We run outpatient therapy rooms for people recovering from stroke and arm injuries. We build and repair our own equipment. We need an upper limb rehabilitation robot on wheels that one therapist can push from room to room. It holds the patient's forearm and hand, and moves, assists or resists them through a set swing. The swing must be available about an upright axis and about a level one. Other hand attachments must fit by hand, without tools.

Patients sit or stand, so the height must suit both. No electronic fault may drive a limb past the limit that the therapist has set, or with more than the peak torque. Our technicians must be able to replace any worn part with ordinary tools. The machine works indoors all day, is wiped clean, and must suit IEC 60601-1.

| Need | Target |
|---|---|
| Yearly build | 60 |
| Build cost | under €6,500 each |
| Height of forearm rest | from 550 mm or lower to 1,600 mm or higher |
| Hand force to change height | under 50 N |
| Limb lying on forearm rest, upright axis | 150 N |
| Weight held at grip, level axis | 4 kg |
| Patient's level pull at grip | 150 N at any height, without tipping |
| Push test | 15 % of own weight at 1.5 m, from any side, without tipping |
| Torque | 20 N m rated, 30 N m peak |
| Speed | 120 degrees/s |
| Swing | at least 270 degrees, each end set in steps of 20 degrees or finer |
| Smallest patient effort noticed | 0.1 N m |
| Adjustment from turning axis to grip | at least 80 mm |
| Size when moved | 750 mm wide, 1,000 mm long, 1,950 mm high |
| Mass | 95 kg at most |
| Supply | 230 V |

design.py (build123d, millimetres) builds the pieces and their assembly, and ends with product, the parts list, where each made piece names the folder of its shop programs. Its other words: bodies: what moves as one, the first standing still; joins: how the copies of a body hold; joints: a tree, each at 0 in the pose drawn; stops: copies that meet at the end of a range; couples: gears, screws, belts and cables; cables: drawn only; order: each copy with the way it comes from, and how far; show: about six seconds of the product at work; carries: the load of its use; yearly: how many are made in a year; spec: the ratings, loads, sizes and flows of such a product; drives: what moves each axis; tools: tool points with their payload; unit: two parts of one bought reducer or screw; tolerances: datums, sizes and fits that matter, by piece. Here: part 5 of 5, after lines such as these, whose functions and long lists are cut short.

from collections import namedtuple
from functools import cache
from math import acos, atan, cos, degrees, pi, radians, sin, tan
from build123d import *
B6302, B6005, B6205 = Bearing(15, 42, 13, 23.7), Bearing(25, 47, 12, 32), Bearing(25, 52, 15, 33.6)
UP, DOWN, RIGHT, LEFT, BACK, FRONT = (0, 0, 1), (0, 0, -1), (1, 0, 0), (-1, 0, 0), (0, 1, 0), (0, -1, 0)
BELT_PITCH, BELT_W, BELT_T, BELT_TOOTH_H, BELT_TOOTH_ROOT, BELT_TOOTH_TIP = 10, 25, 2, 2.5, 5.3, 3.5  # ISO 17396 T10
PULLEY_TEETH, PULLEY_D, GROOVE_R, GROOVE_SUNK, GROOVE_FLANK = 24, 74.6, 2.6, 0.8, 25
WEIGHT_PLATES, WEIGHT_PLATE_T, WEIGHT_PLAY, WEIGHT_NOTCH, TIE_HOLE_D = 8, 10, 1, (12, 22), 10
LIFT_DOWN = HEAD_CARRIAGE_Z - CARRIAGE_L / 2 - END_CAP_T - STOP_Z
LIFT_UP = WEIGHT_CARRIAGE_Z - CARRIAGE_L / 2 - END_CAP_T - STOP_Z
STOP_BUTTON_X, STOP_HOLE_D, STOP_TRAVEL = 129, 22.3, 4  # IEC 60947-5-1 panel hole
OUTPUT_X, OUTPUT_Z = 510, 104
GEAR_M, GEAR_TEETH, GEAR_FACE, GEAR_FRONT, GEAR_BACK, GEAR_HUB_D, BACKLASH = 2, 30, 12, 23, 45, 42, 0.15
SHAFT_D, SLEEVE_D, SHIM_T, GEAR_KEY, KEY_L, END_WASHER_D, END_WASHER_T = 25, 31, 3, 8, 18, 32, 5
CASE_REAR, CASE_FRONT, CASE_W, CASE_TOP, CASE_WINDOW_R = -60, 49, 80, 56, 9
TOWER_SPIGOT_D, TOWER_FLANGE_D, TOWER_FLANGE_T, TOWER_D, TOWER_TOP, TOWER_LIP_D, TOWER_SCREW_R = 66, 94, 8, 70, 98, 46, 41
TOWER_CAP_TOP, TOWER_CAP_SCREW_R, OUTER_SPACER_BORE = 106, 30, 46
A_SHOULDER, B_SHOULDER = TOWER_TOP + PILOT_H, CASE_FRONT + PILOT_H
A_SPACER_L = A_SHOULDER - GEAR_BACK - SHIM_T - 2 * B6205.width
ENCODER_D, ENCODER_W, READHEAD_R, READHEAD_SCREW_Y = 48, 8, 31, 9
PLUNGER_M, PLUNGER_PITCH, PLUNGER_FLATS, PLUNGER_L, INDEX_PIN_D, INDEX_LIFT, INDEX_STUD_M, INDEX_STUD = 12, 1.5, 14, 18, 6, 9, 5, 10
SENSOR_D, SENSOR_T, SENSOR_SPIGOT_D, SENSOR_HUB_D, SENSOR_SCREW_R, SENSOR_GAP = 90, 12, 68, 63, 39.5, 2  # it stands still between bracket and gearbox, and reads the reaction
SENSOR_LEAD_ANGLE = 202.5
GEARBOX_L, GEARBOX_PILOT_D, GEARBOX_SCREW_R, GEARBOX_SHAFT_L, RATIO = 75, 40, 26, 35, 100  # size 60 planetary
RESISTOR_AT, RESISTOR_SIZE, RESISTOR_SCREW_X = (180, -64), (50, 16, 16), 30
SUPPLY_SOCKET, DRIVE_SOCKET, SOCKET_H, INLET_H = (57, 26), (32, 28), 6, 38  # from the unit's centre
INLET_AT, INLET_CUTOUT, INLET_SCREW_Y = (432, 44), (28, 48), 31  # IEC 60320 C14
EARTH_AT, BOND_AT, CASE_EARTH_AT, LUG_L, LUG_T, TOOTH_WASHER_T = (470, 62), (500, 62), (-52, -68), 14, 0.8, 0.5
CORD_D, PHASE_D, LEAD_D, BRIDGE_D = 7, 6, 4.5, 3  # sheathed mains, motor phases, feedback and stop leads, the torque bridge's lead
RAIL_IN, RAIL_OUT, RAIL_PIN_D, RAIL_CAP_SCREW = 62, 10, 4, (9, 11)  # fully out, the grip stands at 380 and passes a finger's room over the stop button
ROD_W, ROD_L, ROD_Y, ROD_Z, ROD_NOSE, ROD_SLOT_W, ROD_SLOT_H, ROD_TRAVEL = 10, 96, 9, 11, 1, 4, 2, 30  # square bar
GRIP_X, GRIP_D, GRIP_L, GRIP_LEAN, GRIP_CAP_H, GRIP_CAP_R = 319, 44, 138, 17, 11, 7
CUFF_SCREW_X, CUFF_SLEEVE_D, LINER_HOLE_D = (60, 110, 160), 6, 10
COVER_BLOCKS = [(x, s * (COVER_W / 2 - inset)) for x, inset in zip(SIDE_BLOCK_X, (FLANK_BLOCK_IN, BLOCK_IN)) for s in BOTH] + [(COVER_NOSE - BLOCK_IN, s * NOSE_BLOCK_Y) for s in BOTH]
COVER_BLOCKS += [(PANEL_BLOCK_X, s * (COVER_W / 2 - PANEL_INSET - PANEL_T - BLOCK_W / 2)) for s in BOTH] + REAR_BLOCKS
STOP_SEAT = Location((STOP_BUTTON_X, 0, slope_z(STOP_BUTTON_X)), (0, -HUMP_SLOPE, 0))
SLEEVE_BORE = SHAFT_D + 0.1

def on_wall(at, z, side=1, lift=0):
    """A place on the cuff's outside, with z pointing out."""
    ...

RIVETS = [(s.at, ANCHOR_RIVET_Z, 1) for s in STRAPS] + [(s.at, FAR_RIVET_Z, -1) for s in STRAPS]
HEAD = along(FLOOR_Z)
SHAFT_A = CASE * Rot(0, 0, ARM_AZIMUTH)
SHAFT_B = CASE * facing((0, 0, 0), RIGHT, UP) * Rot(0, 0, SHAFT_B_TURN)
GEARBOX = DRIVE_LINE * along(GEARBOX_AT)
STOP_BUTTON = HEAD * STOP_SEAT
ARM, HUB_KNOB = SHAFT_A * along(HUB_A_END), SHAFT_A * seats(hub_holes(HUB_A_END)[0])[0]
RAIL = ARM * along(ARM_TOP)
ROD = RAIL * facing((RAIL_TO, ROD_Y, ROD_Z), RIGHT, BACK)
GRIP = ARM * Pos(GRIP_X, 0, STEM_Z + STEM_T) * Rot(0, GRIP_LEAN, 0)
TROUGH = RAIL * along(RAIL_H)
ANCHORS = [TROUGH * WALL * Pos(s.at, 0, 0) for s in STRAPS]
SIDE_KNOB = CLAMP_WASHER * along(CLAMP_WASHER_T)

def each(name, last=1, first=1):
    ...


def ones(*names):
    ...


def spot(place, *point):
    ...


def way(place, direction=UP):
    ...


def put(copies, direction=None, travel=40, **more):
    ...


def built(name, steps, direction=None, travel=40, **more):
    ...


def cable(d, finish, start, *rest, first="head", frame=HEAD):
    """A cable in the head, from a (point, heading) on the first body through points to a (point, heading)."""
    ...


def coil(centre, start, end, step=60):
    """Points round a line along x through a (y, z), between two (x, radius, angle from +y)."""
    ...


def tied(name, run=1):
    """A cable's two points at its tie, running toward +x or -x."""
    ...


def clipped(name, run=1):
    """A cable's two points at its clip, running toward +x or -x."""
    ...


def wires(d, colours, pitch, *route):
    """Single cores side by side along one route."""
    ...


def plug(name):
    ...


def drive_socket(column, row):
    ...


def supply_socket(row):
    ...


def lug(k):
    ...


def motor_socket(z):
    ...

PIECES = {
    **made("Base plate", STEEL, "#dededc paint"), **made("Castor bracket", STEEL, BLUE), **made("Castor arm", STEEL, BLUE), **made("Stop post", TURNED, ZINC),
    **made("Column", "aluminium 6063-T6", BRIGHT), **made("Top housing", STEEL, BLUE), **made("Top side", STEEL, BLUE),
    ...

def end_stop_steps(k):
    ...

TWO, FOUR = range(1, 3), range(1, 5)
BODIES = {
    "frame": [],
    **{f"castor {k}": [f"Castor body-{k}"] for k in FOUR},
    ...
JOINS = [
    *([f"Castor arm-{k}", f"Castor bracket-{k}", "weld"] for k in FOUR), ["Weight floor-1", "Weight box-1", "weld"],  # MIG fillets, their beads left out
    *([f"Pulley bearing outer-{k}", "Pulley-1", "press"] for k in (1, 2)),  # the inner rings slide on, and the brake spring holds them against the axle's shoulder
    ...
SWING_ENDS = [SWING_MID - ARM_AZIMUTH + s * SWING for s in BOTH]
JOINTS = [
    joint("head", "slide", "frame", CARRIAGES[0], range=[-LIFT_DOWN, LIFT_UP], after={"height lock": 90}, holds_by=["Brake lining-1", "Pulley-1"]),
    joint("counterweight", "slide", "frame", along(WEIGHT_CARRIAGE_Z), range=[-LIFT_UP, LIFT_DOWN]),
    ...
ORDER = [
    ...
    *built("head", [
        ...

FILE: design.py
        *built("drive", [
            put("Gear housing-1"), put(each("Dowel", 2), DOWN), put("Mitre gear-2", FRONT, 80),
            *built("level shaft", [put("Level shaft-1"), put(ones("Front bearing inner", "Front bearing outer"), LEFT, 170), put("Gear sleeve-1", LEFT, 150), put("Gear shim-2", LEFT, 90),
                                   put("Gear key-2", way(SHAFT_B, RIGHT))], RIGHT, 170),
            put("Gear shim-3", LEFT, 70), put(ones("Rear bearing inner", "Rear bearing outer"), LEFT, 70), put("Locknut-1", LEFT, 60),
            *built("end plate", [put("End plate-1"), put("Lip seal-2", LEFT)], RIGHT, 60), put(each("End plate screw", 6), RIGHT),
            *built("tower", [
                put("Bearing tower-1"), put(ones("Tower bearing inner", "Tower bearing outer"), UP, 60), put("Outer spacer-1", UP), put("Inner spacer-1", UP), put(["Tower bearing inner-2", "Tower bearing outer-2"], UP),
                put("Vertical shaft-1", UP, 90), put("Gear shim-1", DOWN), put("Gear key-1", way(SHAFT_A, RIGHT), 60), put("Mitre gear-1", DOWN), put("End washer-1", DOWN), put("Shaft end screw, thread lock-1", DOWN),
                *built("tower cap", [put("Tower cap-1"), put("Lip seal-1", DOWN)], UP, 60), put(each("Tower cap screw", 4), UP)], UP, 60),
            put(each("Tower screw", 4), UP, 70), put("Gear cover-1", FRONT), put(each("Gear cover screw", 4), FRONT), put("Gear cover-2", BACK), put(each("Gear cover screw", 8, 5), BACK),
            put("Encoder ring-1", LEFT, 90), put("Encoder readhead-1", DOWN), put(each("Readhead screw", 2), LEFT), put("Plunger bracket-1", BACK), put(each("Plunger bracket screw, thread lock", 2), LEFT),
            put("Dog collar-1", LEFT, 80), put("Tail key-1", way(SHAFT_B, RIGHT), 8),
            *built("end stops", [put("Stop dog-1"), *(step for k in TWO for step in end_stop_steps(k))], LEFT, 80), put("Dog set screw, thread lock-1", way(SHAFT_B, FRONT)),
            *(put([f"Index plunger-{k}", f"Index pin-{k}"], BACK) for k in TWO), put("Tail key-2", way(SHAFT_B, RIGHT), 8),
            put("Coupling-1", LEFT), put("Coupling set screw, thread lock-2", way(SHAFT_B, BACK)), put(each("Drive stay", 4), LEFT),
            *built("gearmotor", [put("Motor bracket-1"), put("Dowel-3", DOWN), put("Torque sensor-1", RIGHT), put(each("Torque sensor screw, thread lock", 4), RIGHT),
                                 put(ones("Gearbox", "Gearbox output", "Gearbox input"), LEFT, 60), put(each("Gearbox screw", 4), RIGHT),
                                 put(ones("Motor stator", "Motor rotor"), LEFT), put(each("Motor screw", 4), LEFT, 120), put("Pinion clamp screw, thread lock-1", BACK, 50)], LEFT),
            put(each("Stay screw", 4), LEFT), put("Coupling set screw, thread lock-1", way(SHAFT_B, BACK))], UP, 60),
        put(each("Gear housing screw", 4), DOWN), put(each("Motor bracket screw", 2), DOWN), put(["Cable tie-1", *each("Lead tie", 2)], in_place="tied"),
        put(["Cord clip-2", "Phase clip-1", "Lead clip-1"], BACK), put(each("Cord clip screw", 4, 2), BACK), put("Lead clip-2", FRONT), put("Cord clip screw-5", FRONT),
        *(put(f"{name}-3", BACK) for name in ("Earth washer", "Earth lug", "Earth screw")),
        *built("cover", [put("Cover-1"), put(ones("Stop switch", "Stop button"), way(STOP_BUTTON), 60), put("Stop switch nut-1", way(STOP_BUTTON, DOWN)), put("Blue panel-1", DOWN, 150), put("Trim-1", FRONT), put("Trim-2", BACK),
                         put(each("Cover block", len(COVER_BLOCKS)), DOWN), put(each("Cover insert", len(COVER_BLOCKS)), DOWN)], UP, 270),
        put(each("Cover screw", len(COVER_BLOCKS)), DOWN), put(each("Index knob", 2), BACK)], UP, 150),
    put(each("Floor screw", 6), DOWN),
    *(put(plate, UP, 200) for plate in each("Weight plate", WEIGHT_PLATES)), put(each("Tie rod", 2), UP, 210), put(each("Stack washer", 2), UP, 130), put(each("Stack nut", 2), UP, 130),
    put("Weight lid-1", UP), put(each("Lid nut", 2), UP),
    *built("attachment", [
        put("Cranked arm-1"), put("Spigot-1", DOWN), put("Spigot pin-1", way(ARM, FRONT)), put("Spigot key-1", way(ARM, RIGHT)),
        *built("rail", [
            put("Forearm rail-1"), put("Rail stop pin-1", UP),
            *built("grip", [put("Grip stem-1"), put("Grip rod-1", way(ROD, DOWN)), put("Stem washer-1", way(ROD), 10), put("Stem screw, thread lock-1", way(ROD), 20),
                            *built("handle", [put("Grip core-1"), put("Grip sleeve-1", way(GRIP, DOWN), 150)], UP), put("Grip screw, thread lock-1", DOWN)], way(ROD), 110),
            put("Grip knob-1", DOWN)], way(RAIL, RIGHT), 230),
        put("Rail stop pin-2", UP),
        *built("cuff", [put("Cuff-1"), put("Cuff saddle-1", UP, 70), *(put([f"Strap anchor-{k}", f"Strap loop-{k}"], way(place, BACK)) for k, place in enumerate(ANCHORS, 1)), put(ones("Wrist strap", "Elbow strap"), in_place="threaded"),
                        *(put(f"Strap rivet-{k}", way(TROUGH * on_wall(*at).location)) for k, at in enumerate(RIVETS, 1)), put("Cuff liner-1", way(RAIL, LEFT), 200),
                        put(each("Cuff sleeve", len(CUFF_SCREW_X)), DOWN)], UP),
        *(put(each(name, len(CUFF_SCREW_X)), UP, 18) for name in ("Cuff washer", "Cuff screw")), put("Elbow pad-1", way(RAIL, LEFT)),
        put("Rail cap-1", way(RAIL, LEFT)), put(each("Rail cap screw", 2), way(RAIL, LEFT)), put("Rail knob-1", DOWN), put("Clamp washer-1", way(SIDE_KNOB)), put("Side knob-1", way(SIDE_KNOB))], UP),
    put("Hub knob-1", way(SHAFT_A, FRONT)),
]

EARTH_CORE, SCREENED = "#7fb23a", "#55585c plastic"
SENSOR_OUTLET = HEAD.inverse() * GEARBOX * Rot(0, 0, SENSOR_LEAD_ANGLE) * Pos(SENSOR_D / 2, 0, SENSOR_T / 2)

CABLES = [
    cable(CORD_D, "black plastic", ((INLET_AT[0] - 6, 56, INLET_H), UP), (419, 53, 55), (399, 46, 61), *tied("mains", -1), (338, 45, 66), *clipped("mains", -1), (268, 55, 74), (251, 59, 66), (supply_socket(1), DOWN)),
    cable(2.5, f"{EARTH_CORE} plastic", ((INLET_AT[0] + 6, EARTH_AT[1], INLET_H), UP), (447.5, EARTH_AT[1], 49), (457, EARTH_AT[1], 36), (lug(1), DOWN)),
    cable(2.5, f"{EARTH_CORE} plastic", (lug(3), BACK), (464, 53, 25), (481, 61, 21), (lug(2), DOWN)),
    *wires(3, ("black", "#c0281e"), (0, 5.08, 0), (supply_socket(-1), UP), (259, 5, 62), (283, -6, 45), (305, -14, 42), (320, -22, 38), (plug("supply"), DOWN)),
    *wires(3, ("black", "#c0281e"), (5.08, 0, 0), (plug("drive power"), UP), (353, -13, 38), (357, -2, 47), (362, 9, 42), (drive_socket(0, -1), DOWN)),
    cable(4.5, SCREENED, (plug("drive bus"), UP), (402, -13, 30), (399, -0.5, 44), (drive_socket(1, -1), DOWN)),
    cable(PHASE_D, "#d9731a plastic", (drive_socket(-1, 1), UP), (333, 65, 68), (324, 57, 93), *clipped("phases", -1), (250, 55, 101), (204, 58, 103), (188, 52, 104), (motor_socket(23), FRONT)),
    cable(LEAD_D, SCREENED, (drive_socket(0, 1), UP), (360, 65, 85), (336, 56, 120), *clipped("feedback", -1), (240, 56, 122), (190, 62, 112), (173, 54, 105), (motor_socket(10), FRONT)),
    cable(4, "white plastic", (drive_socket(-1, -1), UP), (319, 10, 43), (288, 0, 33), (258, -34, 24), (230, -60, 11), ((RESISTOR_AT[0] + RESISTOR_SIZE[0] / 2, RESISTOR_AT[1], 9), LEFT)),
    cable(BRIDGE_D, SCREENED, (spot(SENSOR_OUTLET), way(SENSOR_OUTLET, RIGHT)), (316, -51, 81), (332, -45, 67), *tied("bridge rear"), *tied("bridge front"), (418, -33, 50), (422, -18, 36), (plug("bridge"), DOWN)),
    cable(3.5, SCREENED, ((440, -14, OUTPUT_Z - READHEAD_R), FRONT), (440, -42, 72), (439, -50, 50), (plug("encoder"), DOWN)),
    cable(LEAD_D, "#d8b820 plastic", (spot(STOP_SEAT, 0, 0, -40), way(STOP_SEAT, DOWN)), (152, -14, 160), (166, -36, 142), *coil((-52, 112), (182, 14, 90), (248, 14, 2070)), (268, -48, 82), *clipped("stop"), (322, -58, 66), (334, -68, 44),
          (plug("stop"), DOWN)),  # a four-core spiral cord: it stretches as the cover comes off, and draws itself in again
]

product = {
    "name": "Upper limb rehabilitation robot",
    "yearly": 60,
    "pieces": PIECES,
    "bodies": BODIES,
    "joins": JOINS,
    "joints": JOINTS,
    "stops": [
        {"joint": "head", "at": -LIFT_DOWN, "between": ["End cap-2", "Buffer-2"]}, {"joint": "head", "at": LIFT_UP, "between": ["End cap-4", "Buffer-1"]},
        *({"joint": "output A", "at": end, "between": ["Stop dog-1", f"End stop bush-{k}"]} for k, end in enumerate(SWING_ENDS, 1)),
        *({"joint": f"end stop {k}", "at": -end, "between": [f"End stop bush-{k}", "Stop dog-1"]} for k in TWO for end in SWING_ENDS),
        *({"joint": f"index pin {k}", "at": end, "between": [f"Index pin-{k}", f"Index plunger-{k}"]} for k in TWO for end in (0, INDEX_LIFT)),
        {"joint": "attachment", "at": 0, "between": ["Cranked arm-1", "Vertical shaft-1"]},
        {"joint": "rail", "at": -RAIL_IN, "between": ["Rail stop pin-1", "Cranked arm-1"]}, {"joint": "rail", "at": RAIL_OUT, "between": ["Rail stop pin-2", "Cranked arm-1"]},
        {"joint": "grip", "at": 0, "between": ["Grip stem-1", "Forearm rail-1"]}, {"joint": "grip", "at": ROD_TRAVEL, "between": ["Grip rod-1", "Grip knob-1"]},
        {"joint": "stop button", "at": -STOP_TRAVEL, "between": ["Stop button-1", "Stop switch-1"]},
    ],
    "couples": [
        {"follows": "output B", "drive": "output A", "ratio": 1, "between": ["Mitre gear-2", "Mitre gear-1"]},
        {"follows": "rotor", "drive": "output B", "ratio": RATIO, "between": ["Gearbox input-1", "Gearbox output-1"], "unit": True},
        {"follows": "counterweight", "drive": "head", "ratio": -1, "between": ["Belt clamp-2", "Belt clamp-1"], "belt": "Belt-1"},
        {"follows": "pulley", "drive": "head", "ratio": 360 / (PULLEY_TEETH * BELT_PITCH), "between": ["Pulley-1", "Belt clamp-1"], "belt": "Belt-1"},
    ],
    "drives": [{"joint": "output A", "by": ["Motor stator-1", "Motor rotor-1"], "rated": 20, "peak": 30, "speed": 120}],
    "tools": [{"on": "Grip sleeve-1", "at": spot(GRIP, 0, 0, GRIP_L / 2), "payload_kg": 4}],
    "carries": [{"on": ["Cuff-1"], "newtons": 150}],
    # 230 V, 1.5 A: inlet (switch, two fuses, filter) to the power supply by a sheathed cable with live, neutral and earth; a second earth core to the floor plate's own screw, and a strap from there to the gear housing.
    # 24 V, 12.5 A: power supply to the board's J1, 10 A fuse; through the relays K1 and K2 in series, then a soft-start transistor, and J2 to the servo drive, 1.5 mm2 cores, 6.5 A at peak torque. Nothing bridges either contact.
    # Motor: phases and feedback from the servo drive; its chopper feeds the braking resistor; the board commands the drive over CAN from J6.
    # There is no holding brake: without power the drive closes the phases over 2 ohm, so the arm yields to a hand, and a limb on the level output sinks slowly.
    # 24 V logic, 1 A fuse: relay coils and the converter. 5 V, 1 A: the encoder's readhead on J5, whose SPI lines are at the controller's 3.3 V, and the torque bridge on J4, read 2000 times a second. 3.3 V, 0.8 A: controller and radio.
    # Stop button: on J3, one NC contact in each relay's coil circuit; K2's also feeds the drive's safe torque off on J6. Either cuts the drive's supply, while the logic stays on and reads both relays back.
    # Each relay drops 10 ms after the controller's last heartbeat. Whatever the controller does, the swing ends where the two end stops are set, and the coupling slips against them.
    "cables": CABLES,
    "order": ORDER,
    "show": [
        {"move": {"height lock": 90, "rail knob": 180, "side knob": 180}, "seconds": 0.4}, {"move": {"head": 160, "rail": -40}, "seconds": 1.2}, {"move": {"height lock": 0, "rail knob": 0, "side knob": 0}, "seconds": 0.4},
        {"move": {"output A": 75}, "seconds": 1.1}, {"move": {"output A": -100}, "seconds": 2}, {"move": {"output A": 0}, "seconds": 1.2},
    ],
    "tolerances": {
        "Gear housing": {"general": "ISO 2768-mK", "datums": [[0, CASE_W / 2 - 4, -OUTPUT_Z], [B_SHOULDER - B6205.width / 2, 0, 0]],
                         "features": [{"at": [B_SHOULDER - B6205.width / 2, 0, 0], "size": "H7", "ra": 0.8}, {"at": [0, 0, CASE_TOP - 5], "size": "H7", "position": 0.05}]},
        "Bearing tower": {"general": "ISO 2768-mK", "datums": [[0, TOWER_D / 2 - 2, TOWER_TOP]],
                          "features": [{"at": [0, 0, TOWER_TOP - B6205.width], "d": B6205.outside, "size": "H7", "ra": 0.8}, {"at": [TOWER_LIP_D / 2 + 2, 0, GEAR_BACK + SHIM_T], "place": 0.05}]},
        **{name: {"general": "ISO 2768-mK", "datums": [[radius, 0, 0]], "features": [{"at": [radius, 0, A_SPACER_L], "place": 0.005}]}
           for name, radius in (("Inner spacer", (SLEEVE_D + SLEEVE_BORE) / 4), ("Outer spacer", (B6205.outside + OUTER_SPACER_BORE) / 4))},
    },
    "spec": {
        "grams": 87000,
        "volts": 230, "watts": 300,
        "loads": [{"on": "Grip sleeve-1", "newtons": 150, "way": way(ARM, BACK), "at": spot(GRIP, 0, 0, GRIP_L / 2)}, {"joint": "output A", "newton_metres": 30}],
    },
}
